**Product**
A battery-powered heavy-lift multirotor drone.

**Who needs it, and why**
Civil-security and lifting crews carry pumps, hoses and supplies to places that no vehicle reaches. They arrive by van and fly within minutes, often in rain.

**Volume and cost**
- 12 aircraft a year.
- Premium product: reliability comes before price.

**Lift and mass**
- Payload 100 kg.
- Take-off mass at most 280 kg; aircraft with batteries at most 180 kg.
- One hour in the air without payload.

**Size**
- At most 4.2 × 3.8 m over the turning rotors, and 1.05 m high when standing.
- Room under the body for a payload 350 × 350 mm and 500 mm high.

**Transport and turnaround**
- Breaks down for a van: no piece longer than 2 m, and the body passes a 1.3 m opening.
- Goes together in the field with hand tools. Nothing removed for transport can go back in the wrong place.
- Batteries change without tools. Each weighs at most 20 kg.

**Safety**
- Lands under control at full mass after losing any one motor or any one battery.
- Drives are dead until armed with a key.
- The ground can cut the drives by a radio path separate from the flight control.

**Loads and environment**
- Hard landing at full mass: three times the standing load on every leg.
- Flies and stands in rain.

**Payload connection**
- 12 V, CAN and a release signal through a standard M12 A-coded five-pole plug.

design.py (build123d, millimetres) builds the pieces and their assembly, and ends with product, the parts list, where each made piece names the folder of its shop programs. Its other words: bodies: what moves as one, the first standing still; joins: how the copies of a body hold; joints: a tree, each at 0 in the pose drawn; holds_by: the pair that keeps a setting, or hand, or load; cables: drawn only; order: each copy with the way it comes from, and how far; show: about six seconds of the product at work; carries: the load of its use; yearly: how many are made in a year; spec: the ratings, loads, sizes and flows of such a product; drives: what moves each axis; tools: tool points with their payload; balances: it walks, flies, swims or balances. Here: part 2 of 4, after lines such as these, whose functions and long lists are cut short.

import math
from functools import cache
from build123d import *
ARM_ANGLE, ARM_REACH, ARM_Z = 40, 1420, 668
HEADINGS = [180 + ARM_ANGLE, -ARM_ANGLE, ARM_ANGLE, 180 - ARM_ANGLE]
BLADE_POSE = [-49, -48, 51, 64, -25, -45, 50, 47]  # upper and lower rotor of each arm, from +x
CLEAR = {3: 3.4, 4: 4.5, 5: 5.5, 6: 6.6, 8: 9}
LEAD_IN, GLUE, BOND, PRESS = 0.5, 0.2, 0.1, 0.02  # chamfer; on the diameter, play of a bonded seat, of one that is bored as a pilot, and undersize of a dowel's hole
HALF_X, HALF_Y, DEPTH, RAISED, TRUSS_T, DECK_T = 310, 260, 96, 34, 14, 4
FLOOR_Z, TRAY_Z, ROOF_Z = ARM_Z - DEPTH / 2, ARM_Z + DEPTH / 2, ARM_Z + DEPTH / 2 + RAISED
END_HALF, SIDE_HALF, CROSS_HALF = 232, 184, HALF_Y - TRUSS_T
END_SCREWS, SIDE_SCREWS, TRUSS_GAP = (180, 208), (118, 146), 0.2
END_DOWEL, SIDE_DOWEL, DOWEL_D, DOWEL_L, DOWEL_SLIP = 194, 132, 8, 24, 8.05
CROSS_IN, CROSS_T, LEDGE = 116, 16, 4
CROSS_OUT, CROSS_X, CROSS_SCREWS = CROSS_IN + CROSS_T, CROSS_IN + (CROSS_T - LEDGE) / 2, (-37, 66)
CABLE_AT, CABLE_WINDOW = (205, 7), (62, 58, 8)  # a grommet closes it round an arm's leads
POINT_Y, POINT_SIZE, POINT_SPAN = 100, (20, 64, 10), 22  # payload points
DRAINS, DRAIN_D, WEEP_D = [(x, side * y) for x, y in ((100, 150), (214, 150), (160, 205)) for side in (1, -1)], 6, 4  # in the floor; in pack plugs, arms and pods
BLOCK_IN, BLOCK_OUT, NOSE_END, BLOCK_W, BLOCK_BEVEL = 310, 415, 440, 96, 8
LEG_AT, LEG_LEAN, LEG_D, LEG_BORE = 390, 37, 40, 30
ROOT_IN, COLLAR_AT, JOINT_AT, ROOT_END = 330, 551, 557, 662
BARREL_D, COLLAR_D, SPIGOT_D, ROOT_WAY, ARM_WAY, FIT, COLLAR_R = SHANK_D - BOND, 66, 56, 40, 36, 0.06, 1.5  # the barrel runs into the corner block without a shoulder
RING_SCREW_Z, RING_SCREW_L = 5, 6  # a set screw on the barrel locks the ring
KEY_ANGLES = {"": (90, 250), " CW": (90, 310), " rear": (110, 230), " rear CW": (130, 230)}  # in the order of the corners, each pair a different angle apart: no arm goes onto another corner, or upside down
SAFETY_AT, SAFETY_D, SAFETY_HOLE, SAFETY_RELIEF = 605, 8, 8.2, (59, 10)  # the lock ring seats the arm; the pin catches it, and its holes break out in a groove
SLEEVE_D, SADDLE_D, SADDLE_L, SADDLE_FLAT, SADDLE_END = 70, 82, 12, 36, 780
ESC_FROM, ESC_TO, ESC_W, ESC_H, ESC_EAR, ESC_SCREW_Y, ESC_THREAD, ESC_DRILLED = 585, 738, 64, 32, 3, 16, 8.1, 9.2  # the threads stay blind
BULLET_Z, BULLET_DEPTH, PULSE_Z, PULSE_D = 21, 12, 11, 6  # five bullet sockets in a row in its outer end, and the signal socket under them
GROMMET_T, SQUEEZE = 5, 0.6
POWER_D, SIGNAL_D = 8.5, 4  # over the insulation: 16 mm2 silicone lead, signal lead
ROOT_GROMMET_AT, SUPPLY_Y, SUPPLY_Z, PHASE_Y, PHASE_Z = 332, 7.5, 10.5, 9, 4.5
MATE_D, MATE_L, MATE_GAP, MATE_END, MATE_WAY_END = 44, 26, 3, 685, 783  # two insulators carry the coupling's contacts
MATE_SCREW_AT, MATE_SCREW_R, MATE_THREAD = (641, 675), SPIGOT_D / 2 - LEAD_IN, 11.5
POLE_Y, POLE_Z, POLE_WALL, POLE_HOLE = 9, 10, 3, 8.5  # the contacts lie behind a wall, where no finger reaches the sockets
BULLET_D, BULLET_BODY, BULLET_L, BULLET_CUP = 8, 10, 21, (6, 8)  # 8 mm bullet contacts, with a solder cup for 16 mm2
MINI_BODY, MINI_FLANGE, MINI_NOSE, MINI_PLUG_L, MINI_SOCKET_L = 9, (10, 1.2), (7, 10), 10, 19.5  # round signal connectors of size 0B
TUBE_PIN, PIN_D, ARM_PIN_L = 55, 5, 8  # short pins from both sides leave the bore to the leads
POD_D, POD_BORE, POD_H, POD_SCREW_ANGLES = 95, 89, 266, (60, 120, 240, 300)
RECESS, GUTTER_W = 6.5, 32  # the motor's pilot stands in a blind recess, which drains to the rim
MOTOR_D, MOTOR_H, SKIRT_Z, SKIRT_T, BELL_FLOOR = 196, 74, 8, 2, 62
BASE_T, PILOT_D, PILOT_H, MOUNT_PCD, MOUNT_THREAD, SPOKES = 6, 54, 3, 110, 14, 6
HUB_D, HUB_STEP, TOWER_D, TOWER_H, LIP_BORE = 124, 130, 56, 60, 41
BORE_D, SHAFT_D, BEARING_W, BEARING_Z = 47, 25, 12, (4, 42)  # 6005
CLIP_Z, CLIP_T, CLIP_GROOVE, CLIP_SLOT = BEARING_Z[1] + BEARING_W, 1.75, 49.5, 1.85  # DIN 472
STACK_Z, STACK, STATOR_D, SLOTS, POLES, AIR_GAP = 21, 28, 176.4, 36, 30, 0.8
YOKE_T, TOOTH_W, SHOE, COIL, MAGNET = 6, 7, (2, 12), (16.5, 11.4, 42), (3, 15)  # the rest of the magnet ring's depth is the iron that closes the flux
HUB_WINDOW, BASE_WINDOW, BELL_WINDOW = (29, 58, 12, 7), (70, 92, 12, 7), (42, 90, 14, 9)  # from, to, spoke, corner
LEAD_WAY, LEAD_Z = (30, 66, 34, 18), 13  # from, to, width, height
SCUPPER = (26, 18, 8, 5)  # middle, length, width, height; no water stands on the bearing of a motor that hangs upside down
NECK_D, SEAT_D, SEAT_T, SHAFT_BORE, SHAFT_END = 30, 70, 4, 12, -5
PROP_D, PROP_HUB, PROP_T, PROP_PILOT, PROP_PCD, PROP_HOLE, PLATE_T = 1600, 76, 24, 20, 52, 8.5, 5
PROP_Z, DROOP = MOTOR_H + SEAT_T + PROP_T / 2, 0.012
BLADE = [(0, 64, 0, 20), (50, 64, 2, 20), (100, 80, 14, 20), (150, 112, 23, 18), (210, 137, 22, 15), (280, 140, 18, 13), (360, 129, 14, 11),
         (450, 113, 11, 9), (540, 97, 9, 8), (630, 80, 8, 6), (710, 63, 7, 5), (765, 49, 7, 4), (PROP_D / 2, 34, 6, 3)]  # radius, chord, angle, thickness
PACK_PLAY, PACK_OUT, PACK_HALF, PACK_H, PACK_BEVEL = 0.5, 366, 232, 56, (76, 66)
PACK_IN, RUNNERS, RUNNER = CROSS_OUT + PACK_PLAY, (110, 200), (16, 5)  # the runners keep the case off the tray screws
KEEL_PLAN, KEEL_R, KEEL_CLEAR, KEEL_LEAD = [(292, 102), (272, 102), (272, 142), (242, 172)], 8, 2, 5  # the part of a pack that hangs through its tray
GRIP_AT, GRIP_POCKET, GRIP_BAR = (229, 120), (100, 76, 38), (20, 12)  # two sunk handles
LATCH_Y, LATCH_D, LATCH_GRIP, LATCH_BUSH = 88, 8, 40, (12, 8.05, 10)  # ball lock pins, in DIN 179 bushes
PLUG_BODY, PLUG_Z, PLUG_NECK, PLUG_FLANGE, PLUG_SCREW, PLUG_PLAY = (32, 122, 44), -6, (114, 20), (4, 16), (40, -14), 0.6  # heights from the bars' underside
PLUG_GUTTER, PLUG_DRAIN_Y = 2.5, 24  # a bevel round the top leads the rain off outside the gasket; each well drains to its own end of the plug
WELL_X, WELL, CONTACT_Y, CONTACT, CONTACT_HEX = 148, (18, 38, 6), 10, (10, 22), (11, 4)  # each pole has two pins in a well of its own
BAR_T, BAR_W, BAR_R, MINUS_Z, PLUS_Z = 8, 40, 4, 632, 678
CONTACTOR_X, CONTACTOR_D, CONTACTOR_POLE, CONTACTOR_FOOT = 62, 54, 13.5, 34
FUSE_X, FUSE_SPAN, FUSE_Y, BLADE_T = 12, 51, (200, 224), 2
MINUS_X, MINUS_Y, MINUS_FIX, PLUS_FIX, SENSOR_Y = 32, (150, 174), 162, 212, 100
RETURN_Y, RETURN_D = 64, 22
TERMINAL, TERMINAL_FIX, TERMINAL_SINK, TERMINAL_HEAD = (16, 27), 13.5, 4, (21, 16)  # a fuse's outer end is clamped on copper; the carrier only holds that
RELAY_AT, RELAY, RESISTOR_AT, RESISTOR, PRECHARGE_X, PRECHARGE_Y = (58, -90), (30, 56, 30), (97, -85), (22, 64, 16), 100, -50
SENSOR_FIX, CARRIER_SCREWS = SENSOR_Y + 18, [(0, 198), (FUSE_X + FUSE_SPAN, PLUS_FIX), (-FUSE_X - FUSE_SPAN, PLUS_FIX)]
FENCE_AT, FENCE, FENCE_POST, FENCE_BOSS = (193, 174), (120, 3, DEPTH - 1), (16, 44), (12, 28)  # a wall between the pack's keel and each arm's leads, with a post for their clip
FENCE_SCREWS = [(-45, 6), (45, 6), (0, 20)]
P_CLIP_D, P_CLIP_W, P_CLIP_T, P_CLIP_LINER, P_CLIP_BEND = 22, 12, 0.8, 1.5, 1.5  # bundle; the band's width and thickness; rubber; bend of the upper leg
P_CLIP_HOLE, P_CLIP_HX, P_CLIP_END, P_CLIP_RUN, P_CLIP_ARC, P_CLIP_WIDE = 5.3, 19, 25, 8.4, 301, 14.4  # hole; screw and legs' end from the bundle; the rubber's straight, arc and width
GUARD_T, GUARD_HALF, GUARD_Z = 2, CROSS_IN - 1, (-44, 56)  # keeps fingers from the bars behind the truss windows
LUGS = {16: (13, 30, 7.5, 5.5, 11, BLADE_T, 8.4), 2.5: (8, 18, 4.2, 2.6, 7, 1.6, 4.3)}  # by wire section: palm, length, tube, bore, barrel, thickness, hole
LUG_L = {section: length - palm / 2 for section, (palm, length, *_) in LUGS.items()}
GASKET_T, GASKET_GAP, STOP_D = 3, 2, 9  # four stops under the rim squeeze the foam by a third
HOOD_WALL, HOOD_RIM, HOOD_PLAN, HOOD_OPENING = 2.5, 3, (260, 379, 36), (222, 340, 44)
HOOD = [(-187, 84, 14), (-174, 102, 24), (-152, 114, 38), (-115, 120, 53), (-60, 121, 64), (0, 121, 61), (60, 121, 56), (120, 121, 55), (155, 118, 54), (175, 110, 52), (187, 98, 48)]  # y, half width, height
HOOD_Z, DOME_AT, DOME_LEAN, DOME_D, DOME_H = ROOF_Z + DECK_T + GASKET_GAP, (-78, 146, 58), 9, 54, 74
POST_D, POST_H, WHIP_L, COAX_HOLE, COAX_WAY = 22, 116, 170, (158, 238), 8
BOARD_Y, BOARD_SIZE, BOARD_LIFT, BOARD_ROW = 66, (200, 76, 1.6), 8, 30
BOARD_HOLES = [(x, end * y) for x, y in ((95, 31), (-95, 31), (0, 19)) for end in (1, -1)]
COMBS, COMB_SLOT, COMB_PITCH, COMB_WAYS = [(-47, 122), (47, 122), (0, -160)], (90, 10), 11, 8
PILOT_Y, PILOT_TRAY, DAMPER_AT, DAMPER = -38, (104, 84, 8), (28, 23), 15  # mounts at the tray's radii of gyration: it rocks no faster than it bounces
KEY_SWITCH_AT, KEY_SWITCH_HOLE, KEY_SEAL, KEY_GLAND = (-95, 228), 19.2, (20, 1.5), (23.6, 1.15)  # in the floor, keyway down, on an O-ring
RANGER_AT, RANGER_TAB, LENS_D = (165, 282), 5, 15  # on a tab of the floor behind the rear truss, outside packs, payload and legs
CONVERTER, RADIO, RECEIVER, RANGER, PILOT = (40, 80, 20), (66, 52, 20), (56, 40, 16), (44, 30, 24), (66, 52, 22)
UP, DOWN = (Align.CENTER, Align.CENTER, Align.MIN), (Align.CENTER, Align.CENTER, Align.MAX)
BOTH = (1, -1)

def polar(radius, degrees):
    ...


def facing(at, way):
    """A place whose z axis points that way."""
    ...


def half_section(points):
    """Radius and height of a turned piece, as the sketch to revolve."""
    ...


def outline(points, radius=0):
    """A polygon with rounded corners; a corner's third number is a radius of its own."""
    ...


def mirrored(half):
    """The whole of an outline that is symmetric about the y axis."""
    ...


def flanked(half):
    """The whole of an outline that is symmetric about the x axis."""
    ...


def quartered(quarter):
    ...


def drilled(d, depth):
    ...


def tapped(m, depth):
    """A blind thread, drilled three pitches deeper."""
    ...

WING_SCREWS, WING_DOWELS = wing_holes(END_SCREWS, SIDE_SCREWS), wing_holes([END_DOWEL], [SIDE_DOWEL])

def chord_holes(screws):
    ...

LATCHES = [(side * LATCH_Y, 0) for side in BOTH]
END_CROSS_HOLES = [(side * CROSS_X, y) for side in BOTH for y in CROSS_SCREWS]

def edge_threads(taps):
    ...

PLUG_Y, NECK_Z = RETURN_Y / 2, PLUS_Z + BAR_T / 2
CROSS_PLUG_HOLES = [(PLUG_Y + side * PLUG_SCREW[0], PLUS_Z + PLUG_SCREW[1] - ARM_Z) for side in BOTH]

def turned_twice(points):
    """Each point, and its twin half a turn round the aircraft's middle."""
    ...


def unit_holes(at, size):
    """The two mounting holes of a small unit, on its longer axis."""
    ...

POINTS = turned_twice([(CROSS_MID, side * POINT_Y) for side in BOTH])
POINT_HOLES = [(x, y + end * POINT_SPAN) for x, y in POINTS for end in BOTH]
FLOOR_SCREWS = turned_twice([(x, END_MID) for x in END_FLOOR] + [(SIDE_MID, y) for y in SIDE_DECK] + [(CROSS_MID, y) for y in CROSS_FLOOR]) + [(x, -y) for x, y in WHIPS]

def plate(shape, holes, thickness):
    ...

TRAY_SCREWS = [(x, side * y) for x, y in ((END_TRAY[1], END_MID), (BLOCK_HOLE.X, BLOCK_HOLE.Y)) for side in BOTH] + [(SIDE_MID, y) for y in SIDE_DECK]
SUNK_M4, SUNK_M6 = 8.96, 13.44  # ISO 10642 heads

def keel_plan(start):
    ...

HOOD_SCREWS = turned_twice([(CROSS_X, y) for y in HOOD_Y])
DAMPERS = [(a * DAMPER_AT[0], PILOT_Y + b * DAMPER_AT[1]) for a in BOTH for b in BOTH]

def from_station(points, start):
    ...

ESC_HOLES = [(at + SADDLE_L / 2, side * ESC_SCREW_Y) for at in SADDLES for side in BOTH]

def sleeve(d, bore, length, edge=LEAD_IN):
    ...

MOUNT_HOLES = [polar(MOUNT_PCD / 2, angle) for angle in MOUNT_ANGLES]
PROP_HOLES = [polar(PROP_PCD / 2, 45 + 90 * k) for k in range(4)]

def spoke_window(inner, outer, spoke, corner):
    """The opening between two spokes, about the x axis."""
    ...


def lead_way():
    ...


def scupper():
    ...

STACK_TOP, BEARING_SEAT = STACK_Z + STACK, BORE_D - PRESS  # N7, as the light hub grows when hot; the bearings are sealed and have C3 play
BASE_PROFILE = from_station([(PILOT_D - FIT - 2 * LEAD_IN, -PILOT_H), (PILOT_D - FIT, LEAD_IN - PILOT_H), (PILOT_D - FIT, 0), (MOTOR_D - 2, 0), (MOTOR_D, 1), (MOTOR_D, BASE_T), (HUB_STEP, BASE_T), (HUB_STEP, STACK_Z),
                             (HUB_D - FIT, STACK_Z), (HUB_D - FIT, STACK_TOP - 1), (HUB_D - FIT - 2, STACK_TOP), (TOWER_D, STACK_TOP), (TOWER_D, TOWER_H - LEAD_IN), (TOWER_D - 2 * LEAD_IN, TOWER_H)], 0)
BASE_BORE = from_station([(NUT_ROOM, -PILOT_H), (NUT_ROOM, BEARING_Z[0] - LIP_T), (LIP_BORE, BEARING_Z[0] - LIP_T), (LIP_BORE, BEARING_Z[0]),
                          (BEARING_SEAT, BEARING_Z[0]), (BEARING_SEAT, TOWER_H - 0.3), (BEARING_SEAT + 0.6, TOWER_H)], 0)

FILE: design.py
def make_motor_base():
    windows, way, drain = [spoke_window(*HUB_WINDOW), spoke_window(*BASE_WINDOW)], lead_way(), scupper()
    with BuildPart() as base:
        revolve(half_section(BASE_PROFILE + BASE_BORE[::-1]), Axis.Z)
        with Locations((0, 0, CLIP_Z + CLIP_SLOT)):
            drilled(CLIP_GROOVE, CLIP_SLOT)
        with BuildSketch():  # cooling air passes through the hub and the disc
            with PolarLocations(0, SPOKES):
                add(windows)
        extrude(amount=STACK_TOP, mode=Mode.SUBTRACT)
        extrude(way, amount=LEAD_WAY[3], mode=Mode.SUBTRACT)
        extrude(drain, amount=SCUPPER[3], both=True, mode=Mode.SUBTRACT)
        with Locations(*[facing((x, y, 0), (0, 0, -1)) for x, y in MOUNT_HOLES]):
            tapped(6, MOUNT_THREAD)
    return base.part


RING_SEAT, RING_TOP = MOTOR_D - 2 * SKIRT_T, STACK_TOP + 1
BELL_PROFILE = from_station([(MOTOR_D - 2 * LEAD_IN, SKIRT_Z), (MOTOR_D, SKIRT_Z + LEAD_IN), (MOTOR_D, MOTOR_H - 4), (MOTOR_D - 4, MOTOR_H - 2), (SEAT_D + 10, MOTOR_H)], 0)
BELL_BORE = from_station([(RING_SEAT + 2 * LEAD_IN, SKIRT_Z), (RING_SEAT, SKIRT_Z + LEAD_IN), (RING_SEAT, RING_TOP), (RING_SEAT - 4, RING_TOP), (RING_SEAT - 4, BELL_FLOOR), (NECK_D, BELL_FLOOR),
                          (NECK_D, MOTOR_H - 1), (NECK_D + 2, MOTOR_H)], 0)


def make_bell():
    window = spoke_window(*BELL_WINDOW)
    with BuildPart() as bell:
        revolve(half_section(BELL_PROFILE + BELL_BORE[::-1]), Axis.Z)
        with BuildSketch(Plane.XY.offset(BELL_FLOOR)):
            with PolarLocations(0, SPOKES):
                add(window)
        extrude(amount=MOTOR_H - BELL_FLOOR, mode=Mode.SUBTRACT)
        with Locations(*[(x, y, MOTOR_H) for x, y in PROP_HOLES]):
            drilled(8, MOTOR_H - BELL_FLOOR)
    return bell.part


JOURNAL_D, PRESSED_NECK, SEAT_TOP, SHAFT_TOP = SHAFT_D + 0.01, NECK_D + 0.06, MOTOR_H + SEAT_T, PROP_Z  # k5 for the bearings
NUT_RELIEF = (SHAFT_D - 2.4, BEARING_Z[0] - 2, BEARING_Z[0] + 1)
SHAFT_PROFILE = from_station([(NUT_RELIEF[0], SHAFT_END), (SHAFT_D, SHAFT_END + 1.2), (SHAFT_D, NUT_RELIEF[1]), (NUT_RELIEF[0], NUT_RELIEF[1]), (NUT_RELIEF[0], NUT_RELIEF[2]), (JOURNAL_D, NUT_RELIEF[2]),
                              (JOURNAL_D, CLIP_Z), (PRESSED_NECK - 2 * LEAD_IN, CLIP_Z), (PRESSED_NECK, CLIP_Z + 1.5), (PRESSED_NECK, MOTOR_H), (SEAT_D, MOTOR_H), (SEAT_D, SEAT_TOP),
                              (PROP_PILOT - FIT, SEAT_TOP), (PROP_PILOT - FIT, SHAFT_TOP - 1), (PROP_PILOT - FIT - 2, SHAFT_TOP)], 0)


def make_shaft():
    with BuildPart() as shaft:
        revolve(half_section([(SHAFT_BORE / 2, SHAFT_END), *SHAFT_PROFILE, (SHAFT_BORE / 2, SHAFT_TOP)]), Axis.Z)
        with Locations(*PROP_HOLES):
            Hole(PROP_HOLE / 2)
    return shaft.part


SPACER_L, OUTER_SPACER, INNER_SPACER = BEARING_Z[1] - BEARING_Z[0] - BEARING_W, (BORE_D - 0.2, LIP_BORE), (NECK_D, SHAFT_D + 0.2)


def make_outer_spacer():
    return sleeve(*OUTER_SPACER, SPACER_L)


def make_inner_spacer():
    return sleeve(*INNER_SPACER, SPACER_L)


def make_propeller_plate():
    """Clamps the propeller, and caps its bore and the shaft's."""
    with BuildPart() as clamp:
        Cylinder(SEAT_D / 2, PLATE_T, align=UP)
        chamfer(clamp.edges().filter_by(GeomType.CIRCLE), LEAD_IN)
        with Locations(*PROP_HOLES):
            Hole(PROP_HOLE / 2)
    return clamp.part


def make_stator_core():
    with BuildPart() as core:
        with BuildSketch(Plane.XY.offset(STACK_Z)):
            Circle(HUB_D / 2 + YOKE_T)
            with PolarLocations(STATOR_D / 2, SLOTS):
                Rectangle((STATOR_D - HUB_D) / 2 - 1, TOOTH_W, align=(Align.MAX, Align.CENTER))
                Rectangle(*SHOE, align=(Align.MAX, Align.CENTER))
            Circle(STATOR_D / 2 - 0.01, mode=Mode.INTERSECT)
            Circle(HUB_D / 2, mode=Mode.SUBTRACT)
        extrude(amount=STACK)
    return core.part


COIL_R = HUB_D / 2 + YOKE_T + 1


def make_windings():
    """A coil on each tooth, the ring that links them, and the terminal of the three leads."""
    with BuildPart() as coil:
        with BuildSketch(Plane.YZ.offset(COIL_R)):
            with Locations((0, STACK_Z + STACK / 2)):
                RectangleRounded(COIL[1], COIL[2], 5)
                Rectangle(TOOTH_W, STACK, mode=Mode.SUBTRACT)
        extrude(amount=COIL[0])
    with BuildPart() as windings:
        with BuildSketch(Plane.XY.offset(LEAD_Z - 1)):
            Circle(COIL_R + 8)
            Circle(COIL_R + 2, mode=Mode.SUBTRACT)
        extrude(amount=4)
        with PolarLocations(0, SLOTS):
            add(coil.part)
        with Locations((-COIL_R - 5, 0, LEAD_Z - 0.5)):
            Box(12, GUTTER_W, 9)
    return windings.part


def make_magnet_ring():
    inner = STATOR_D / 2 + AIR_GAP
    with BuildPart() as ring:
        with BuildSketch(Plane.XY.offset(STACK_Z - 1)):
            Circle(RING_SEAT / 2 - 0.05)
            Circle(inner + MAGNET[0], mode=Mode.SUBTRACT)
        extrude(amount=STACK + 2)
        with PolarLocations(inner + MAGNET[0] / 2 + 0.25, POLES):
            with Locations((0, 0, STACK_Z)):
                Box(MAGNET[0] + 0.5, MAGNET[1], STACK, align=UP)
    return ring.part


def aerofoil(radius, chord, angle, thickness, sense):
    """A blade's section; toward the hub it turns into a plain oval."""
    way, blade, (c, s) = math.copysign(1, radius) * sense, min(abs(radius) / 200, 1), polar(1, angle)

    def point(k, side):
        u = (1 + way * math.cos(math.pi * k / 10)) / 2
        naca = 5 * (0.2969 * u ** 0.5 - 0.126 * u - 0.3516 * u ** 2 + 0.2843 * u ** 3 - 0.1036 * u ** 4)
        half = 0.4 + (thickness - 0.8) * (blade * naca + (1 - blade) * math.sqrt(u * (1 - u)))
        ahead, up = (0.5 - 0.1 * blade - u) * chord, side * half + blade * chord * (0.14 * u * (1 - u) - 0.03)
        return Vector(radius, way * (ahead * c - up * s), ahead * s + up * c - DROOP * abs(radius))

    back, face = [point(k, 1) for k in range(11)], [point(k, -1) for k in range(10, -1, -1)]
    spline = lambda points: Edge.make_spline(points, parameters=list(range(len(points))))
    return Wire([spline(back), Edge.make_line(back[-1], face[0]), spline(face), Edge.make_line(face[-1], back[0])])


def propeller(sense):
    blades = Solid.make_loft([aerofoil(*row, sense) for row in [(-r, *rest) for r, *rest in BLADE[:0:-1]] + BLADE])
    with BuildPart() as part:
        add(blades)
        Cylinder(PROP_HUB / 2, PROP_T)
        Hole(PROP_PILOT / 2, PROP_T)
        with Locations(*PROP_HOLES):
            Hole(PROP_HOLE / 2, PROP_T)
    return part.part


def make_propeller_ccw():
    return propeller(1)


def make_propeller_cw():
    return propeller(-1)


# ======== Power distribution

PLUS_END, MINUS_END, LUG_EDGE = FUSE_Y[1] + 12, MINUS_Y[1] + 12, 12
POLE_IN, POLE_OUT = CONTACTOR_X - CONTACTOR_POLE, CONTACTOR_X + CONTACTOR_POLE
FUSES = [(side * FUSE_X, end * y) for end in BOTH for side in BOTH for y in FUSE_Y]
MINUS_STUDS = [(side * MINUS_X, end * y) for end in BOTH for side in BOTH for y in MINUS_Y]
RETURNS = turned_twice([(POLE_OUT, RETURN_Y)])
INLET_END, FUSE_OUT = WELL_X + CONTACT_Y, FUSE_X + FUSE_SPAN
INLET_STUDS = [(WELL_X, side * CONTACT_Y) for side in BOTH]
# Holes of the bars; 4 and 8 are threads
PLUS_HOLES = {8: FUSES, 4: turned_twice([(0, SENSOR_FIX), (0, PRECHARGE_Y)]), CLEAR[8]: turned_twice([(POLE_IN, 0)]), CLEAR[6]: turned_twice([(0, PLUS_FIX)])}
MINUS_HOLES = {8: MINUS_STUDS + RETURNS, CLEAR[6]: turned_twice([(0, MINUS_FIX)])}
INLET_HOLES = {8: INLET_STUDS, 4: [(PRECHARGE_X, 0)], CLEAR[8]: [(POLE_OUT, 0)]}
TERMINAL_HOLES = {8: [(0, 0)], CLEAR[4]: [(0, TERMINAL_FIX)]}
TERMINALS = [Pos(side * FUSE_OUT, y) * Rot(0, 0, turn) for side in BOTH for y, turn in zip(FUSE_Y, (180, 0))]  # on one carrier


def plus_bar_outline():
    return outline(quartered([(POLE_IN + 11, 16), (BAR_W / 2, 16), (BAR_W / 2, PLUS_END)]), BAR_R)


def minus_bar_outline():
    out, half, wing, studs = MINUS_X + LUG_EDGE, BAR_W / 2, POLE_OUT + LUG_EDGE, MINUS_Y[0] - LUG_EDGE
    near, far = RETURN_Y - 16, RETURN_Y + 16
    return outline(turned_twice([(out, -MINUS_END), (out, -studs), (half, -studs), (half, near), (wing, near), (wing, far), (half, far), (half, studs), (out, studs), (out, MINUS_END)]), BAR_R)


def inlet_bar_outline():
    return outline(flanked([(INLET_END, BAR_W / 2), (POLE_OUT - 11, BAR_W / 2)]), BAR_R)


def terminal_outline(play=0):
    half, length = TERMINAL[0] / 2, TERMINAL[1]
    return outline(mirrored([(half + play, -half - play), (half + play, length - half + play)]), 2)


def make_plus_bar():
    return plate(plus_bar_outline(), PLUS_HOLES, BAR_T)


def make_minus_bar():
    return plate(minus_bar_outline(), MINUS_HOLES, BAR_T)


def make_inlet_bar():
    return plate(inlet_bar_outline(), INLET_HOLES, BAR_T)


def make_return_post():
    return sleeve(RETURN_D, CLEAR[8], PLUS_Z - MINUS_Z - BAR_T)


def make_fuse_terminal():
    return plate(terminal_outline(), TERMINAL_HOLES, BAR_T)


def make_bar_carrier():
    """Insulates both bars from the deck and holds the outer terminals of four fuses against turning."""
    minus_h, plus_h, span, seat = MINUS_Z - FLOOR_Z, PLUS_Z - FLOOR_Z, FUSE_Y[1] - FUSE_Y[0], terminal_outline(0.2)
    width, depth = TERMINAL_HEAD
    with BuildPart() as carrier:
        with BuildSketch():
            with Locations((0, (MINUS_Y[0] + PLUS_END) / 2 - 4)):
                RectangleRounded(2 * FUSE_OUT + width + 2, PLUS_END - MINUS_Y[0] + 12, 8)
        extrude(amount=2.5)
        with BuildSketch():
            with Locations((0, MINUS_FIX + 6)):
                RectangleRounded(BAR_W, 54, 5)
        extrude(amount=minus_h)
        with BuildSketch():
            with Locations((0, PLUS_FIX - 9)):
                SlotOverall(33, 15, rotation=90)
            with Locations((FUSE_OUT, PLUS_FIX), (-FUSE_OUT, PLUS_FIX)):
                SlotOverall(span + 18, 18, rotation=90)
        extrude(amount=plus_h)
        with BuildSketch(Plane.XY.offset(plus_h - depth)):
            with Locations((FUSE_OUT, PLUS_FIX), (-FUSE_OUT, PLUS_FIX)):
                Rectangle(width, span + 2 * TERMINAL[1] - TERMINAL[0])
        extrude(amount=depth + TERMINAL_SINK)
        with BuildSketch(Plane.XY.offset(plus_h)):
            with Locations(*TERMINALS):
                add(seat)
                with Locations((0, TERMINAL_FIX)):
                    Rectangle(TERMINAL[0] + 0.4, TERMINAL[0])
        extrude(amount=TERMINAL_SINK, mode=Mode.SUBTRACT)
        with Locations(*[place * Pos(0, 0, plus_h) for place in TERMINALS]):
            drilled(CLEAR[8], 3)
            with Locations((0, TERMINAL_FIX)):
                drilled(3.4, depth - 3)
        with Locations((0, PLUS_FIX, plus_h), (0, MINUS_FIX, minus_h)):
            drilled(7, 10)
        with Locations(*[facing((x, y, 0), (0, 0, -1)) for x, y in CARRIER_SCREWS]):
            drilled(3.4, 15)
    return carrier.part


# Ways through the wall of the bars' room, as y and z at the rear right: the two red leads, the two black, the arm's signal lead, and two for antennas and rangefinder
ENTRY_AT = BLOCK_IN - 12
LANES = [Vector(ENTRY_AT, side * SUPPLY_Y).rotate(Axis.Z, ARM_ANGLE).Y for side in (-1, 1)]
PLUS_WAYS, MINUS_WAYS = [(y, PLUS_Z + BAR_T + BLADE_T + LUGS[16][2] / 2) for y in FUSE_Y], [(y, ARM_Z - SUPPLY_Z) for y in LANES]
SIGNAL_WAY, UPPER_WAY, LOWER_WAY = (sum(LANES) / 2, 675), (226, 675), (218, 657)


P_CLIP_Y, P_CLIP_Z = SIGNAL_WAY[0] - FENCE_AT[1], P_CLIP_D / 2 + P_CLIP_LINER + P_CLIP_T  # the bundle's axis, from the guard's face and over the clip's seat
POST_TOP = DEPTH / 2 - P_CLIP_Z


def make_lead_guard():
    """Its face toward the pack is y = 0."""
    length, thickness, height = FENCE
    with BuildPart() as guard:
        Box(length, thickness, height, align=(Align.CENTER, Align.MIN, Align.MIN))
        with BuildSketch():
            RectangleRounded(*FENCE_POST, 2, align=(Align.CENTER, Align.MIN))
        extrude(amount=POST_TOP)
        with BuildSketch():
            with Locations(*FENCE_SCREWS[:2]):
                RectangleRounded(FENCE_BOSS[0], FENCE_BOSS[0], 2)
        extrude(amount=FENCE_BOSS[1])
        with Locations((0, P_CLIP_Y + P_CLIP_HX, POST_TOP)):
            drilled(3.9, 17)
        with Locations(*[facing((x, y, 0), (0, 0, -1)) for x, y in FENCE_SCREWS]):
            drilled(3.4, 15)
    return guard.part


def wall_grommet_outline():
    width, height, corner = CABLE_WINDOW
    with BuildSketch() as flat:
        RectangleRounded(width + SQUEEZE, height + SQUEEZE, corner + SQUEEZE / 2)
        for d, ways in ((POWER_D, PLUS_WAYS + MINUS_WAYS), (SIGNAL_D, [SIGNAL_WAY, UPPER_WAY, LOWER_WAY])):
            with Locations(*[(y - CABLE_AT[0], z - ARM_Z - CABLE_AT[1]) for y, z in ways]):
                Circle(d / 2, mode=Mode.SUBTRACT)  # slit to the edge with a knife; a way without a lead is stopped with sealant
    return flat.sketch


def make_wall_grommet():
    return plate(wall_grommet_outline(), {}, GROMMET_T)


def guard_outline():
    return outline(mirrored([(GUARD_HALF, z) for z in GUARD_Z]), 4)


def make_bar_guard():
    return plate(guard_outline(), {}, GUARD_T)


def make_contactor():
    height = PLUS_Z - FLOOR_Z
    with BuildPart() as contactor:
        Cylinder(CONTACTOR_D / 2, height - 4, align=UP)
        fillet(contactor.edges().sort_by(Axis.Z)[-1], 3)
        with BuildSketch():
            SlotCenterToCenter(2 * CONTACTOR_FOOT, 16, rotation=90)
        extrude(amount=10)
        with GridLocations(2 * CONTACTOR_POLE, 0, 2, 1):
            Cylinder(8.5, height, align=UP)
            with Locations((0, 0, height)):
                drilled(8, 12)
        with GridLocations(0, 2 * CONTACTOR_FOOT, 1, 2):
            Hole(5 / 2)
    return contactor.part


def make_fuse():
    with BuildPart() as fuse:
        with BuildSketch():
            with Locations((FUSE_SPAN / 2, 0)):
                SlotCenterToCenter(FUSE_SPAN, 16)
        extrude(amount=BLADE_T)
        with Locations((FUSE_SPAN / 2, 0, BLADE_T / 2)):
            Box(29, 19, 11)
        with Locations((0, 0), (FUSE_SPAN, 0)):
            Hole(8.6 / 2)
    return fuse.part


def make_current_sensor():
    with BuildPart() as sensor:
        with BuildSketch(Plane.XZ):
            with Locations((0, BAR_T / 2)):
                RectangleRounded(62, 34, 8)
                Rectangle(BAR_W + 1, BAR_T + 1, mode=Mode.SUBTRACT)
        extrude(amount=10, both=True)
        with Locations((0, SENSOR_FIX - SENSOR_Y - 0.5, BAR_T)):
            Box(16, 15, 3, align=UP)
        with Locations((0, SENSOR_FIX - SENSOR_Y)):
            Hole(CLEAR[4] / 2)
    return sensor.part


def lug(section):
    """Tubular cable lug; the wire leaves along +x."""
    (palm, _, tube, bore, barrel, thickness, hole), end = LUGS[section], LUG_L[section]
    with BuildPart() as part:
        with BuildSketch():
            Circle(palm / 2)
            with Locations((palm / 4, 0)):
                Rectangle(palm / 2 + 0.2, palm)
            Circle(hole / 2, mode=Mode.SUBTRACT)
        extrude(amount=thickness)
        with BuildSketch(Plane.YZ.offset(palm / 2)):
            with Locations((0, thickness / 2)):
                RectangleRounded(palm, thickness, 0.2 * thickness)
        with BuildSketch(Plane.YZ.offset(end - barrel)):
            with Locations((0, tube / 2)):
                RectangleRounded(tube, tube, tube / 2 - 0.02)
        loft()
        with BuildSketch(Plane.YZ.offset(end - barrel)):
            with Locations((0, tube / 2)):
                Circle(tube / 2)
        extrude(amount=barrel)
        with Locations(facing((end, 0, tube / 2), (1, 0, 0))):
            drilled(bore, barrel)
        with Locations((end - barrel + 1.3, 0, tube)):
            Cylinder(0.8, tube, mode=Mode.SUBTRACT)  # to see that the wire is home
    return part.part


WELLS, PLUG_TOP = [(WELL_X, y) for y in (0, RETURN_Y)], PLUG_Z + PLUG_BODY[2]
CONTACTS = [(x, y + side * CONTACT_Y) for x, y in WELLS for side in BOTH]


MONITOR_AT, GASKET_LAND = (WELL_X, PLUG_Y), (PLUG_BODY[0] - 2 * PLUG_GUTTER, PLUG_BODY[1] - 2 * PLUG_GUTTER)


def monitor_way():
    """From the neck's end up to the monitor plug, in x and z."""
    half, middle, top = (MINI_BODY + GLUE) / 2, BAR_T / 2, PLUG_TOP - MINI_PLUG_L
    return [(CROSS_IN, middle - half), (WELL_X + half, middle - half), (WELL_X + half, top), (WELL_X - half, top), (WELL_X - half, middle + 3 * half), (WELL_X - 3 * half, middle + half), (CROSS_IN, middle + half)]


def make_pack_plug():
    """Bedded in sealant on the cross member's outer face, z = 0 under the inlet bars. These and the monitor's leads come in through its neck, and are potted there."""
    (length, width, height), (flange_t, flange_h) = PLUG_BODY, PLUG_FLANGE
    with BuildPart() as plug:
        with Locations((CROSS_OUT + length / 2, PLUG_Y, PLUG_Z)):
            Box(length, width, height, align=UP)
        chamfer(plug.edges().group_by(Axis.Z)[-1], PLUG_GUTTER)
        with Locations((CROSS_OUT + flange_t / 2, PLUG_Y, PLUG_Z)):
            Box(flange_t, width, flange_h, align=DOWN)
        with BuildSketch(Plane.YZ.offset(CROSS_IN)):
            with Locations((PLUG_Y, BAR_T / 2)):
                RectangleRounded(*PLUG_NECK, 5)
        extrude(amount=CROSS_T)
        with Locations(*[(CROSS_IN, y) for _, y in WELLS]):
            Box(INLET_END - CROSS_IN + 0.2, BAR_W + 0.4, BAR_T + 0.2, align=(Align.MIN, Align.CENTER, Align.MIN), mode=Mode.SUBTRACT)
        with BuildSketch(Plane.XY.offset(BAR_T)):
            with Locations(*WELLS):
                RectangleRounded(*WELL)
        extrude(amount=height, mode=Mode.SUBTRACT)
        for (x, y), side in zip(WELLS, (-1, 1)):  # a drain from the well's floor, past the bar and down
            with Locations((x, y + side * (PLUG_DRAIN_Y + WEEP_D / 2 - 5), BAR_T)):
                Box(WEEP_D, 10, WEEP_D, align=UP, mode=Mode.SUBTRACT)
            with Locations((x, y + side * PLUG_DRAIN_Y, BAR_T + WEEP_D)):
                Box(WEEP_D, WEEP_D, height, align=DOWN, mode=Mode.SUBTRACT)
        with BuildSketch(Plane.XZ.offset(-PLUG_Y)):
            add(outline(monitor_way()))
        extrude(amount=(MINI_BODY + GLUE) / 2, both=True, mode=Mode.SUBTRACT)
        with Locations((*MONITOR_AT, PLUG_TOP)):
            drilled(MINI_BODY + GLUE, MINI_PLUG_L)
        with Locations(*[facing((CROSS_OUT + flange_t, y, PLUG_SCREW[1]), (1, 0, 0)) for y, _ in CROSS_PLUG_HOLES]):
            drilled(CLEAR[5], flange_t)
    return plug.part


def plug_gasket_outline():
    with BuildSketch() as flat:
        with Locations(MONITOR_AT):
            RectangleRounded(*GASKET_LAND, 2)
            Circle(MINI_FLANGE[0] / 2 + 1, mode=Mode.SUBTRACT)
        with Locations(*WELLS):
            RectangleRounded(*WELL, mode=Mode.SUBTRACT)
    return flat.sketch


def make_plug_gasket():
    """Seals round each pole and round the monitor plug; the pack squeezes it by a third."""
    return plate(plug_gasket_outline(), {}, GASKET_T)


def make_plug_contact():
    (d, length), (flats, collar) = CONTACT, CONTACT_HEX
    with BuildPart() as contact:
        Cylinder(d / 2, collar + length, align=UP)
        chamfer(contact.edges().sort_by(Axis.Z)[-1], 1.5)
        with BuildSketch():
            RegularPolygon(flats / 2, 6, major_radius=False)
        extrude(amount=collar)
        Cylinder(8 / 2, BAR_T - 0.5, align=DOWN)
    return contact.part

def make_deck_pack():
    """Lowered by its handles: the keel finds the tray's opening, two bosses the plug's wells, and the runners come to rest on the tray.
    Its sockets float in the bosses, 6 behind their mouths, where no finger reaches, and so does the monitor's between them."""
    half = [(PACK_OUT, PACK_HALF - PACK_BEVEL[1], 30), (PACK_OUT - PACK_BEVEL[0], PACK_HALF, 30), (PACK_IN, PACK_HALF, 14)]
    plan, top, face = outline(flanked(half)), TRAY_Z + DECK_T, KEEL_PLAN[0][0]
    bottom, ceiling, collars = FLOOR_Z + KEEL_CLEAR - top, PLUS_Z + PLUG_TOP + GASKET_GAP - top, PLUS_Z + BAR_T + CONTACT_HEX[1] + 1 - top
    with BuildPart() as keel:
        with BuildSketch(Plane.XY.offset(bottom)):
            add(keel_plan(PACK_IN))
        extrude(amount=RUNNER[1] - bottom)
        chamfer(keel.edges().group_by(Axis.Z)[0], KEEL_LEAD)
        with Locations((CROSS_OUT, PLUG_Y, ceiling)):  # channel for the plug
            Box(2 * (PLUG_BODY[0] + PLUG_PLAY), PLUG_BODY[1] + 2 * PLUG_PLAY, DEPTH, align=DOWN, mode=Mode.SUBTRACT)
        with BuildSketch(Plane.XY.offset(ceiling)):
            with Locations(*WELLS):
                RectangleRounded(WELL[0] - 2 * PACK_PLAY, WELL[1] - 2 * PACK_PLAY, WELL[2])
        extrude(amount=collars - ceiling)
        chamfer(keel.edges().filter_by_position(Axis.Z, collars - 0.1, collars + 0.1), 1.5)
        with Locations(*[facing((x, y, collars), (0, 0, -1)) for x, y in CONTACTS]):
            drilled(CONTACT[0], CONTACT[1])
        with Locations(*[facing((face, y, ARM_Z - top), (1, 0, 0)) for y, _ in LATCHES]):
            bush_l = LATCH_GRIP - (HALF_X - face) - 0.4  # steel bush, and room for the balls behind it
            drilled(LATCH_D + 0.3, bush_l)
            with Locations((0, 0, -bush_l)):
                drilled(LATCH_D + 3, 11)
    with BuildPart() as pack:
        extrude(plan, amount=PACK_H)
        fillet(pack.edges().group_by(Axis.Z)[-1], 9)
        with BuildSketch():
            add(plan)
            with Locations(*[(PACK_OUT, side * y) for y in RUNNERS for side in BOTH]):
                Rectangle(2 * PACK_OUT, RUNNER[0], mode=Mode.SUBTRACT)
        extrude(amount=RUNNER[1], mode=Mode.SUBTRACT)
        add(keel.part)
        with Locations(facing((*MONITOR_AT, ceiling), (0, 0, -1))):
            drilled(*MINI_NOSE)
        grips = [(GRIP_AT[0], side * GRIP_AT[1]) for side in BOTH]
        with BuildSketch(Plane.XY.offset(PACK_H)):
            with Locations(*grips):
                RectangleRounded(*GRIP_POCKET[:2], 12)
        extrude(amount=-GRIP_POCKET[2], mode=Mode.SUBTRACT)
        with BuildSketch(Plane.YZ.offset(GRIP_AT[0])):
            with Locations(*[(y, PACK_H - GRIP_BAR[1] / 2) for _, y in grips]):
                RectangleRounded(*GRIP_BAR, 5)
        extrude(amount=GRIP_POCKET[0] / 2, both=True)
    return pack.part


def make_speed_controller():
    """Finned case between two ears; supply, phase and signal leads plug into its outer end."""
    length, middle = ESC_TO - ESC_FROM, (ESC_FROM + ESC_TO) / 2
    with BuildPart() as case:
        with BuildSketch(Plane.YZ):
            with Locations((0, ESC_H / 2)):
                RectangleRounded(ESC_W, ESC_H, 4)
            with Locations((0, ESC_H)):
                with GridLocations(7, 0, 8, 1):
                    Rectangle(3.5, 12, mode=Mode.SUBTRACT)
        extrude(amount=length / 2, both=True)
        with BuildSketch():
            RectangleRounded(length + 2 * SADDLE_L, 2 * ESC_SCREW_Y + 12, 4)
        extrude(amount=ESC_EAR)
        with BuildSketch(Plane.YZ.offset(length / 2)):
            with Locations((0, BULLET_Z)):
                SlotOverall(5 * PHASE_Y, PHASE_Y)
            with Locations((0, PULSE_Z)):
                Circle(PULSE_D / 2)
        extrude(amount=-BULLET_DEPTH, mode=Mode.SUBTRACT)
        with Locations(*[(at - middle, y) for at, y in ESC_HOLES]):
            Hole(CLEAR[4] / 2)
    return case.part


POLES_AT = [(a * POLE_Z, b * POLE_Y) for a in BOTH for b in BOTH]
FRAME_HALF, ARM_HALF = (MATE_D - GLUE, MATE_L), (SPIGOT_D - GLUE, MATE_END - ROOT_END - MATE_GAP)  # diameter and length of the two insulators
FRAME_TAPS = [((side * FRAME_HALF[0] / 2, 0, MATE_SCREW_AT[0] - ROOT_END), (side, 0, 0), 4, MATE_THREAD) for side in BOTH]
ARM_TAPS = [((0, side * ARM_HALF[0] / 2, ROOT_END + MATE_GAP - MATE_SCREW_AT[1]), (0, side, 0), 4, MATE_THREAD) for side in BOTH]


def insulator(d, length, taps):
    """Its mating face is z = 0. Four contacts are potted in from behind, up to its front wall; the signal connector is bonded in from the front."""
    with BuildPart() as part:
        Cylinder(d / 2, length, align=DOWN)
        chamfer(part.edges().filter_by(GeomType.CIRCLE), LEAD_IN)
        drilled(MINI_BODY + GLUE, length)
        with Locations(*POLES_AT):
            CounterSinkHole(POLE_HOLE / 2, POLE_HOLE / 2 + LEAD_IN, length, 90)
            with Locations((0, 0, -POLE_WALL)):
                drilled(BULLET_BODY + GLUE, length)
        edge_threads(taps)
    return part.part


def make_frame_connector():
    return insulator(*FRAME_HALF, FRAME_TAPS)


def make_arm_connector():
    return insulator(*ARM_HALF, ARM_TAPS)


def make_socket_contact():
    """Its mouth is at z = 0."""
    length = FRAME_HALF[1] - POLE_WALL
    with BuildPart() as contact:
        Cylinder(BULLET_BODY / 2, length, align=DOWN)
        drilled(BULLET_D, BULLET_L - 2 * POLE_WALL - MATE_GAP + 1)
        with Locations(facing((0, 0, -length), (0, 0, -1))):
            drilled(*BULLET_CUP)
    return contact.part


def make_pin_contact():
    """Its shoulder is at z = 0; the sprung leaves of the pin are left out."""
    length = ARM_HALF[1] - POLE_WALL
    with BuildPart() as contact:
        Cylinder(BULLET_D / 2, BULLET_L, align=UP)
        chamfer(contact.edges().sort_by(Axis.Z)[-1], 1)
        Cylinder(BULLET_BODY / 2, length, align=DOWN)
        with Locations(facing((0, 0, -length), (0, 0, -1))):
            drilled(*BULLET_CUP)
    return contact.part


def make_signal_plug():
    """Its flange seats at z = 0."""
    with BuildPart() as plug:
        Cylinder(MINI_NOSE[0] / 2, MINI_FLANGE[1] + MINI_NOSE[1], align=UP)
        chamfer(plug.edges().sort_by(Axis.Z)[-1], LEAD_IN)
        Cylinder(MINI_FLANGE[0] / 2, MINI_FLANGE[1], align=UP)
        Cylinder(MINI_BODY / 2, MINI_PLUG_L, align=DOWN)
    return plug.part


def make_signal_socket():
    with BuildPart() as socket:
        Cylinder(MINI_FLANGE[0] / 2, MINI_FLANGE[1], align=UP)
        Cylinder(MINI_BODY / 2, MINI_SOCKET_L, align=DOWN)
        with Locations((0, 0, MINI_FLANGE[1])):
            drilled(*MINI_NOSE)
    return socket.part


# ======== Hood and avionics

def hood_body(wall):
    """The hood's outside, or with a wall the room under it."""
    sections = []
    for k, (y, half, height) in enumerate(HOOD):
        y += wall * ((k == 0) - (k == len(HOOD) - 1))
        half, height = half - wall * (1 + (abs(y) > 160)), height - wall * (1.4 if y < -100 else 1)
        corner, foot = min(0.6 * height, 30), -1 if wall else 1
        side = [(half, foot), (half - 1, (height - corner) * 0.6 + 1), (half - 3, height - corner + 1), (half - 3 - corner * 0.32, height - corner * 0.36), (half - 3 - corner, height - 2), (half * 0.4, height - 0.4)]
        arch = [Vector(x, y, z) for x, z in side + [(0, height)] + [(-x, z) for x, z in side[::-1]]]
        ways = [b - a for a, b in zip([arch[0], *arch], [*arch[1:], arch[-1]])]
        reach = [min((p - a).length or 1e9, (b - p).length or 1e9) for a, p, b in zip([arch[0], *arch], arch, [*arch[1:], arch[-1]])]
        curve = Edge.make_spline(arch, [way.normalized() * r for way, r in zip(ways, reach)], parameters=list(range(len(arch))), scale=False)
        sections.append(Wire([curve, Edge.make_line(arch[-1], arch[0])]))
    return Solid.make_loft(sections)


DOME_SEAT, DOME_PAD = Pos(DOME_AT) * Rot(0, -DOME_LEAN, 0), 8


def hood_rim(hole):
    with BuildSketch() as flat:
        RectangleRounded(*HOOD_PLAN)
        RectangleRounded(*HOOD_OPENING, mode=Mode.SUBTRACT)
        with Locations(*HOOD_SCREWS):
            Circle(hole / 2, mode=Mode.SUBTRACT)
    return flat.sketch


def gasket_outline():
    return hood_rim(STOP_D + 0.6)


def make_hood():
    with BuildPart() as room:
        add(hood_body(HOOD_WALL))
        with Locations(*HOOD_SCREWS):
            Cylinder(6 + HOOD_WALL, 140, mode=Mode.SUBTRACT)
    with BuildPart() as hood:
        add(hood_body(0))
        add(room.part, mode=Mode.SUBTRACT)
        extrude(hood_rim(CLEAR[5]), amount=HOOD_RIM)
        with Locations(*HOOD_SCREWS):
            Cylinder(STOP_D / 2, GASKET_GAP, align=DOWN)
        with Locations(*[(x, y, HOOD_RIM) for x, y in HOOD_SCREWS]):
            Cylinder(6, 70, align=UP, mode=Mode.SUBTRACT)
            drilled(CLEAR[5], HOOD_RIM + GASKET_GAP)
        with Locations(DOME_SEAT):
            Cylinder(DOME_D / 2 - 2, DOME_PAD, align=DOWN)
            Cylinder(DOME_D / 2 + 1, 10, align=UP, mode=Mode.SUBTRACT)
            drilled(12.4, 2 * DOME_PAD)
            with Locations((0, 0, -DOME_PAD)):
                drilled(24, 6)  # seat of the nut
    return hood.part


def make_hood_gasket():
    return plate(gasket_outline(), {}, GASKET_T)


def comb_outline():
    with BuildSketch() as flat:
        SlotOverall(COMB_SLOT[0] + SQUEEZE, COMB_SLOT[1] + SQUEEZE)
        with GridLocations(COMB_PITCH, 0, COMB_WAYS, 1):
            Circle(SIGNAL_D / 2, mode=Mode.SUBTRACT)  # slit to the edge with a knife, so that a lead with its plug goes in
    return flat.sketch


def make_cable_comb():
    return plate(comb_outline(), {}, GROMMET_T)


def make_coax_grommet():
    """Pushed in until its lip springs out behind the panel."""
    r, bore, flange, lip = COAX_WAY / 2, 3.5 / 2, 1.5, 0.6
    with BuildPart() as grommet:
        revolve(half_section([(bore, -DECK_T - 2), (r - lip, -DECK_T - 2), (r + lip, -DECK_T), (r, -DECK_T), (r, 0), (r + flange, 0), (r + flange, flange), (bore, flange)]), Axis.Z)
    return grommet.part


PILOT_HOLES = [(x, y - PILOT_Y) for x, y in DAMPERS]


def pilot_tray_outline():
    return outline(quartered([(PILOT_TRAY[0] / 2, PILOT_TRAY[1] / 2)]), 9)


def make_avionics_tray():
    with BuildPart() as tray:
        extrude(pilot_tray_outline(), amount=PILOT_TRAY[2])
        with Locations(*[(x, y, PILOT_TRAY[2]) for x, y in PILOT_HOLES]):
            CounterSinkHole(CLEAR[4] / 2, SUNK_M4 / 2, counter_sink_angle=90)
    return tray.part


def make_supervisor_board():
    return plate(outline(quartered([(BOARD_SIZE[0] / 2, BOARD_SIZE[1] / 2)])), {3.2: BOARD_HOLES}, BOARD_SIZE[2])


def unit(size, fins=0, screwed=True):
    """The case of a small bought unit, with two M3 threads underneath."""
    with BuildPart() as case:
        with BuildSketch():
            RectangleRounded(*size[:2], 4)
        extrude(amount=size[2])
        chamfer(case.edges().group_by(Axis.Z)[-1], 1)
        if fins:
            with Locations((0, 0, size[2])):
                with GridLocations(size[0] / (fins + 1), 0, fins, 1):
                    Box(3, size[1], 4, align=DOWN, mode=Mode.SUBTRACT)
        if screwed:
            with Locations(*[facing((x, y, 0), (0, 0, -1)) for x, y in unit_holes((0, 0), size)]):
                drilled(3, 6)
    return case.part


def make_rangefinder():
    with BuildPart() as finder:
        add(unit(RANGER))
        Cylinder(LENS_D / 2, DECK_T, align=DOWN)  # the lens looks through the floor
    return finder.part


def make_satellite_antenna():
    with BuildPart() as antenna:
        Cylinder(DOME_D / 2, DOME_H, align=UP)
        fillet(antenna.edges().sort_by(Axis.Z)[-1], 20)
        Cylinder(12 / 2, DOME_PAD + 5, align=DOWN)
    return antenna.part


def make_stub_antenna():
    r = POST_D / 2
    with BuildPart() as antenna:
        revolve(half_section([(0, -9), (3, -9), (3, 0), (r + 1, 0), (r + 1, 16), (r - 2, 20), (r - 2, 44), (r, 48), (r, POST_H), (0, POST_H)]), Axis.Z)
        fillet(antenna.edges().sort_by(Axis.Z)[-1], 8)
    return antenna.part


def make_whip_antenna():
    with BuildPart() as antenna:
        revolve(half_section([(0, -12), (2.5, -12), (2.5, 0), (7, 0), (7, 12), (5, 18), (4, WHIP_L), (0, WHIP_L)]), Axis.Z)
        fillet(antenna.edges().sort_by(Axis.Z)[-1], 3)
    return antenna.part


def make_key_switch():
    """Its bezel seats at z = 0, with a gland for the O-ring."""
    gland, depth = KEY_GLAND[0] / 2, KEY_GLAND[1]
    with BuildPart() as switch:
        revolve(half_section([(0, -32), (8, -32), (8, -14), (9.5, -14), (9.5, depth), (gland, depth), (gland, 0), (13, 0), (13, 3), (12, 4), (6.05, 4), (6.05, -10), (0, -10)]), Axis.Z)
    return switch.part


def make_arming_key():
    with BuildPart() as key:
        with Locations((0, 0, 4)):
            Cylinder(6, 14, align=DOWN)
        with BuildSketch(Plane.XZ):
            with Locations((0, 18)):
                Circle(11)
            Rectangle(7, 12, align=(Align.CENTER, Align.MIN))
        extrude(amount=1.2, both=True)
    return key.part


def make_payload_socket():
    """M12, A-coded, five poles; the flange seats at z = 0."""
    with BuildPart() as socket:
        revolve(half_section([(0, -15), (8, -15), (8, 0), (10, 0), (10, 4), (6, 4), (6, -5), (4.2, -5), (4.2, 3.5), (0, 3.5)]), Axis.Z)
    return socket.part


def make_damper():
    with BuildPart() as damper:
        Cylinder(DAMPER / 2, DAMPER, align=UP)
        with Locations((0, 0, DAMPER), facing((0, 0, 0), (0, 0, -1))):
            drilled(4, 5)
    return damper.part


# ======== Standard parts

HEADS = {"ISO4762": {4: (7, 4, 3), 6: (10, 6, 5), 8: (13, 8, 6)}, "ISO7380": {3: (5.7, 1.65, 2), 4: (7.6, 2.2, 2.5), 5: (9.5, 2.75, 3), 6: (10.5, 3.3, 4), 8: (14, 4.4, 5)},
         "ISO10642": {4: (SUNK_M4, 0, 2.5), 6: (SUNK_M6, 0, 4)}}  # head across, high, key


@cache
def screw(name):
    standard, size = name.split()
    m, length = map(int, size[1:].split("x"))
    (across, high, key), r = HEADS[standard][m], m / 2
    rim = across / 2
    head = {"ISO4762": [(r, 0), (rim, 0), (rim, 0.9 * high), (rim - 0.1 * high, high)], "ISO10642": [(r, r - rim), (rim, 0)],
            "ISO7380": [(r, 0), (rim, 0), (rim, 0.15 * high), (0.8 * rim, 0.6 * high), (0.48 * rim, high)]}[standard]
    with BuildPart() as part:
        revolve(half_section([(0, -length), (r - 0.5, -length), (r, 0.5 - length), *head, (0, high)]), Axis.Z)
        with BuildSketch(Plane.XY.offset(high)):
            RegularPolygon(key / 2, 6, major_radius=False)
        extrude(amount=-0.35 * m, mode=Mode.SUBTRACT)
    return part.part


def tapping_screw(d, length):
    r = d / 2
    with BuildPart() as part:
        revolve(half_section([(0, -length), (0.2 * r, -length), (r, 0.8 * d - length), (r, 0), (1.9 * r, 0), (1.9 * r, 0.48 * d), (1.25 * r, 0.83 * d), (0, 0.83 * d)]), Axis.Z)
    return part.part


def make_clip_band():
    """The bundle runs along y; the lower leg lies on z = 0."""
    r, b = P_CLIP_Z - P_CLIP_T / 2, P_CLIP_BEND + P_CLIP_T / 2  # to the middle of the band: the loop, the upper leg's bend
    upper = 1.5 * P_CLIP_T + 0.2
    fall = math.degrees(math.asin((P_CLIP_Z - upper - b) / (r + b)))
    bend_x = polar(r + b, fall)[0]
    with BuildPart() as band:
        with BuildLine(Plane.XZ) as path:
            Line((P_CLIP_END, P_CLIP_T / 2), (0, P_CLIP_T / 2))
            CenterArc((0, P_CLIP_Z), r, -90, -270 - fall)
            CenterArc((bend_x, upper + b), b, 180 - fall, 90 + fall)
            Line((bend_x, upper), (P_CLIP_END, upper))
        with BuildSketch(Plane((P_CLIP_END, 0, P_CLIP_T / 2), x_dir=(0, 1, 0), z_dir=(-1, 0, 0))):
            Rectangle(P_CLIP_W, P_CLIP_T)
        sweep(path=path.line)
        with Locations((P_CLIP_HX, 0)):
            Hole(P_CLIP_HOLE / 2)
        fillet(band.edges().filter_by(Axis.Z).group_by(Axis.X)[-1], 0.4 * P_CLIP_W)
    return band.part


def make_clip_liner():
    """A rubber channel that grips the band's edges; the screw presses its lips flat."""
    with BuildPart() as liner:
        with BuildSketch(Plane.YZ) as channel:
            with Locations((0, P_CLIP_LINER / 2)):
                Rectangle(P_CLIP_WIDE, 2 * P_CLIP_T + P_CLIP_LINER)
            with Locations((0, P_CLIP_T / 2)):
                Rectangle(P_CLIP_W + 0.1, P_CLIP_T + 0.1, mode=Mode.SUBTRACT)
            with Locations((0, -0.5)):
                Rectangle(P_CLIP_W - 4, 1.2, mode=Mode.SUBTRACT)
        extrude(amount=P_CLIP_RUN)
        revolve(channel.sketch, Axis((0, 0, P_CLIP_Z), (0, 1, 0)), P_CLIP_ARC)
        split(bisect_by=Plane.XY)
    return liner.part


def make_ring_screw():
    with BuildPart() as part:
        Cylinder(5 / 2, RING_SCREW_L, align=DOWN)
        chamfer(part.edges().sort_by(Axis.Z)[0], 0.6)
        with BuildSketch():
            RegularPolygon(2.5 / 2, 6, major_radius=False)
        extrude(amount=-2.3, mode=Mode.SUBTRACT)
    return part.part


def make_truss_dowel():
    """ISO 8734."""
    r, lead = DOWEL_D / 2, 1.6
    with BuildPart() as part:
        revolve(half_section([(0, 0), (r - lead * math.tan(math.radians(15)), 0), (r, lead), (r, DOWEL_L), (0, DOWEL_L)]), Axis.Z)
        fillet(part.edges().sort_by(Axis.Z)[-1], 0.08 * DOWEL_D)
    return part.part


def spring_pin(length):
    """ISO 8752."""
    r = PIN_D / 2
    with BuildPart() as part:
        revolve(half_section([(r - 1, -length), (r - 0.5, -length), (r, 1 - length), (r, -1), (r - 0.5, 0), (r - 1, 0)]), Axis.Z)
        with Locations((0, -r)):
            Box(0.6, PIN_D, length, align=DOWN, mode=Mode.SUBTRACT)
    return part.part


def pin(d, length):
    with BuildPart() as part:
        Cylinder(d / 2, length, align=UP)
        chamfer(part.edges().filter_by(GeomType.CIRCLE), d / 10)
    return part.part


def make_safety_pin():
    r = SAFETY_D / 2
    with BuildPart() as part:
        revolve(half_section([(0, -SLEEVE_D - 9), (r - 1, -SLEEVE_D - 9), (r, -SLEEVE_D - 8), (r, 0), (6, 0), (6, 8), (10, 11), (10, 15), (0, 15)]), Axis.Z)
        with Locations((0, r - 0.85, -SLEEVE_D - 1.4)):
            Sphere(1.5)  # sprung ball
    return part.part


def make_latch_pin():
    """Ball lock pin; its shoulder seats at z = 0, and the button in its handle frees the balls."""
    r, tip = LATCH_D / 2, -LATCH_GRIP - 8
    with BuildPart() as part:
        revolve(half_section([(0, tip), (r - 1.2, tip), (r, tip + 1.2), (r, 0), (6, 0), (6, 2.5), (11, 2.5, 1.5), (11, 17.5, 1.5), (r, 17.5), (r, 21.5, 0.6), (0, 21.5)]), Axis.Z)
        with Locations(*[(side * (r - 0.75), 0, -LATCH_GRIP - 1.5) for side in BOTH]):
            Sphere(1.5)
    return part.part


def bush(d, bore, length, align=UP):
    with BuildPart() as part:
        Cylinder(d / 2, length, align=align)
        Hole(bore / 2)
    return part.part


def hexagon(across, bore, length):
    with BuildPart() as part:
        with BuildSketch():
            RegularPolygon(across / 2, 6, major_radius=False)
            Circle(bore / 2, mode=Mode.SUBTRACT)
        extrude(amount=length)
    return part.part


def make_standoff():
    with BuildPart() as standoff:
        Cylinder(0.59 * 5.5, BOARD_LIFT, align=UP)
        chamfer(standoff.edges().filter_by(GeomType.CIRCLE), 0.08 * 5.5)
        with BuildSketch():
            RegularPolygon(5.5 / 2, 6, major_radius=False, rotation=30)
        extrude(amount=BOARD_LIFT, mode=Mode.INTERSECT)
        Hole(3 / 2)
    return standoff.part


def make_locknut():
    """KM5, M25 x 1.5; its narrow face bears at z = 0."""
    with BuildPart() as nut:
        revolve(half_section([(SHAFT_D / 2, -7), (19, -7), (19, -1.8), (15.8, 0), (SHAFT_D / 2, 0)]), Axis.Z)
        with PolarLocations(19, 4):
            Box(4, 5, 16, mode=Mode.SUBTRACT)
    return nut.part


def make_circlip():
    r = CLIP_GROOVE / 2
    with BuildPart() as ring:
        with BuildSketch():
            Circle(r)
            with Locations((0, -0.9)):
                Circle(r - 3.5, mode=Mode.SUBTRACT)
            with Locations(*[(side * 6.4, 4.6 - r) for side in BOTH]):
                Circle(2.9)
                Circle(1.25, mode=Mode.SUBTRACT)
            Rectangle(7.3, 2 * r, align=(Align.CENTER, Align.MAX), mode=Mode.SUBTRACT)
        extrude(amount=CLIP_T)
    return ring.part


def o_ring(bore, cord):
    with BuildPart() as ring:
        Torus((bore + cord) / 2, cord / 2)
    return ring.part


# ======== Places

ARMS = [Pos(0, 0, ARM_Z) * Rot(0, 0, heading) for heading in HEADINGS]
HALVES = [arm * Rot(turn, 0, 0) for arm in ARMS for turn in (0, 180)]  # upper and lower half of each arm
MOTORS = [half * Pos(ARM_REACH, 0, POD_H / 2) for half in HALVES]
HUBS = [Pos((motor * Pos(0, 0, PROP_Z)).position) * Rot(0, 0, pose) for motor, pose in zip(MOTORS, BLADE_POSE)]
ROTORS = [hub * Rot(180 * (k % 2), 0, 0) * Pos(0, 0, -PROP_Z) for k, hub in enumerate(HUBS)]
LEGS = [arm * Pos(LEG_AT, 0, -DEPTH / 2) for arm in ARMS]
HANDS = [arm * Rot(180 * (k % 2), 0, 0) for k, arm in enumerate(ARMS)]  # neighbouring corners are turned over
BLOCKS = [hand * Pos(BLOCK_IN, 0, 0) for hand in HANDS]
SIDES = [Rot(0, 0, 0), Rot(0, 0, 180)]  # right and left, or front and rear
ENDS = [side * Pos(0, -CROSS_HALF, ARM_Z) * Rot(90, 0, 0) for side in SIDES]
FLANKS, CROSSES = ([side * Plane.YZ.offset(x).location * Pos(0, ARM_Z) for side in SIDES] for x in (HALF_X - TRUSS_T, CROSS_IN))
PLUGS = [side * Pos(0, 0, PLUS_Z) for side in SIDES]
DECK_Z, UNDER_Z, TRAY_TOP = ROOF_Z + DECK_T, FLOOR_Z - DECK_T, TRAY_Z + DECK_T
BOARD_Z, PILOT_Z, BAR_TOP, MINUS_TOP = DECK_Z + BOARD_LIFT, DECK_Z + DAMPER + PILOT_TRAY[2], PLUS_Z + BAR_T, MINUS_Z + BAR_T
FUSE_ENDS = [(x + math.copysign(FUSE_SPAN, x), y) for x, y in FUSES]
DOME = Pos(0, 0, HOOD_Z) * DOME_SEAT
FAR_SIDE = [-1, 1, 1, -1]  # the safety pins' knobs point to the rear


def along(station):
    return [arm * Pos(station, 0, 0) * Rot(0, 90, 0) for arm in ARMS]


def upright(points, z):
    return [Pos(x, y, z) for x, y in points]


def hanging(points, z):
    return [Pos(x, y, z) * Rot(180, 0, 0) for x, y in points]


def outward(points, z):
    return [Pos(x, y, z) * Rot(0, 0, 0 if x > 0 else 180) for x, y in points]


def each(places, *within):
    return [place * inner for place in places for inner in within]


FENCES = each(SIDES, Pos(*FENCE_AT, FLOOR_Z), Pos(FENCE_AT[0], -FENCE_AT[1], FLOOR_Z) * Rot(0, 0, 180))
P_CLIPS = each(FENCES, Pos(0, P_CLIP_Y, POST_TOP) * Rot(0, 0, 90))
FRAME_HALVES, ARM_HALVES = along(ROOT_END), each(along(ROOT_END + MATE_GAP), Rot(180, 0, 0))
SENSE_LUGS = [Pos(PRECHARGE_X, RETURN_Y, BAR_TOP) * Rot(0, 0, 90), Pos(0, -PRECHARGE_Y, BAR_TOP) * Rot(0, 0, 45)]  # minus and plus
SMALL_LUGS = [Pos(PRECHARGE_X, 0, BAR_TOP) * Rot(0, 0, -90), Pos(0, PRECHARGE_Y, BAR_TOP), *SENSE_LUGS]


def coupling(name, k):
    """Name and number of arm k's copy of a piece that is keyed to its corner."""
    return name + list(KEY_ANGLES)[k], 0


PLACES = {
    "Corner block": BLOCKS, "Truss dowel": each(BLOCKS, *[facing(at, way) * Pos(0, 0, -DOWEL_L / 2) for at, way in WING_DOWELS]),
    "End truss": [ENDS[0], Pos(0, HALF_Y, ARM_Z) * Rot(90, 0, 0)], "Side truss": FLANKS, "Cross member": CROSSES, "Latch bush": each(FLANKS, *upright(LATCHES, TRUSS_T)),
    "Wall grommet": each(CROSSES, *[Pos(side * CABLE_AT[0], CABLE_AT[1], CROSS_T / 2) * Rot(0, 90 - 90 * side, 0) * Pos(0, 0, -GROMMET_T / 2) for side in BOTH]),
    "Truss screw": each(ENDS, *upright(chord_holes(END_SCREWS), TRUSS_T)) + each(FLANKS, *upright(chord_holes(SIDE_SCREWS), TRUSS_T)),
    "Cross screw": each(ENDS, *upright(END_CROSS_HOLES, TRUSS_T)),
    "Bottom deck": [Pos(0, 0, UNDER_Z)], "Floor screw": hanging(FLOOR_SCREWS, UNDER_Z),
    "Hardpoint": hanging(POINTS, UNDER_Z), "Hardpoint screw": hanging(POINT_HOLES, UNDER_Z - POINT_SIZE[2]),
    "Battery tray": each(SIDES, Pos(0, 0, TRAY_Z)), "Tray screw": upright(turned_twice(TRAY_SCREWS), TRAY_TOP),
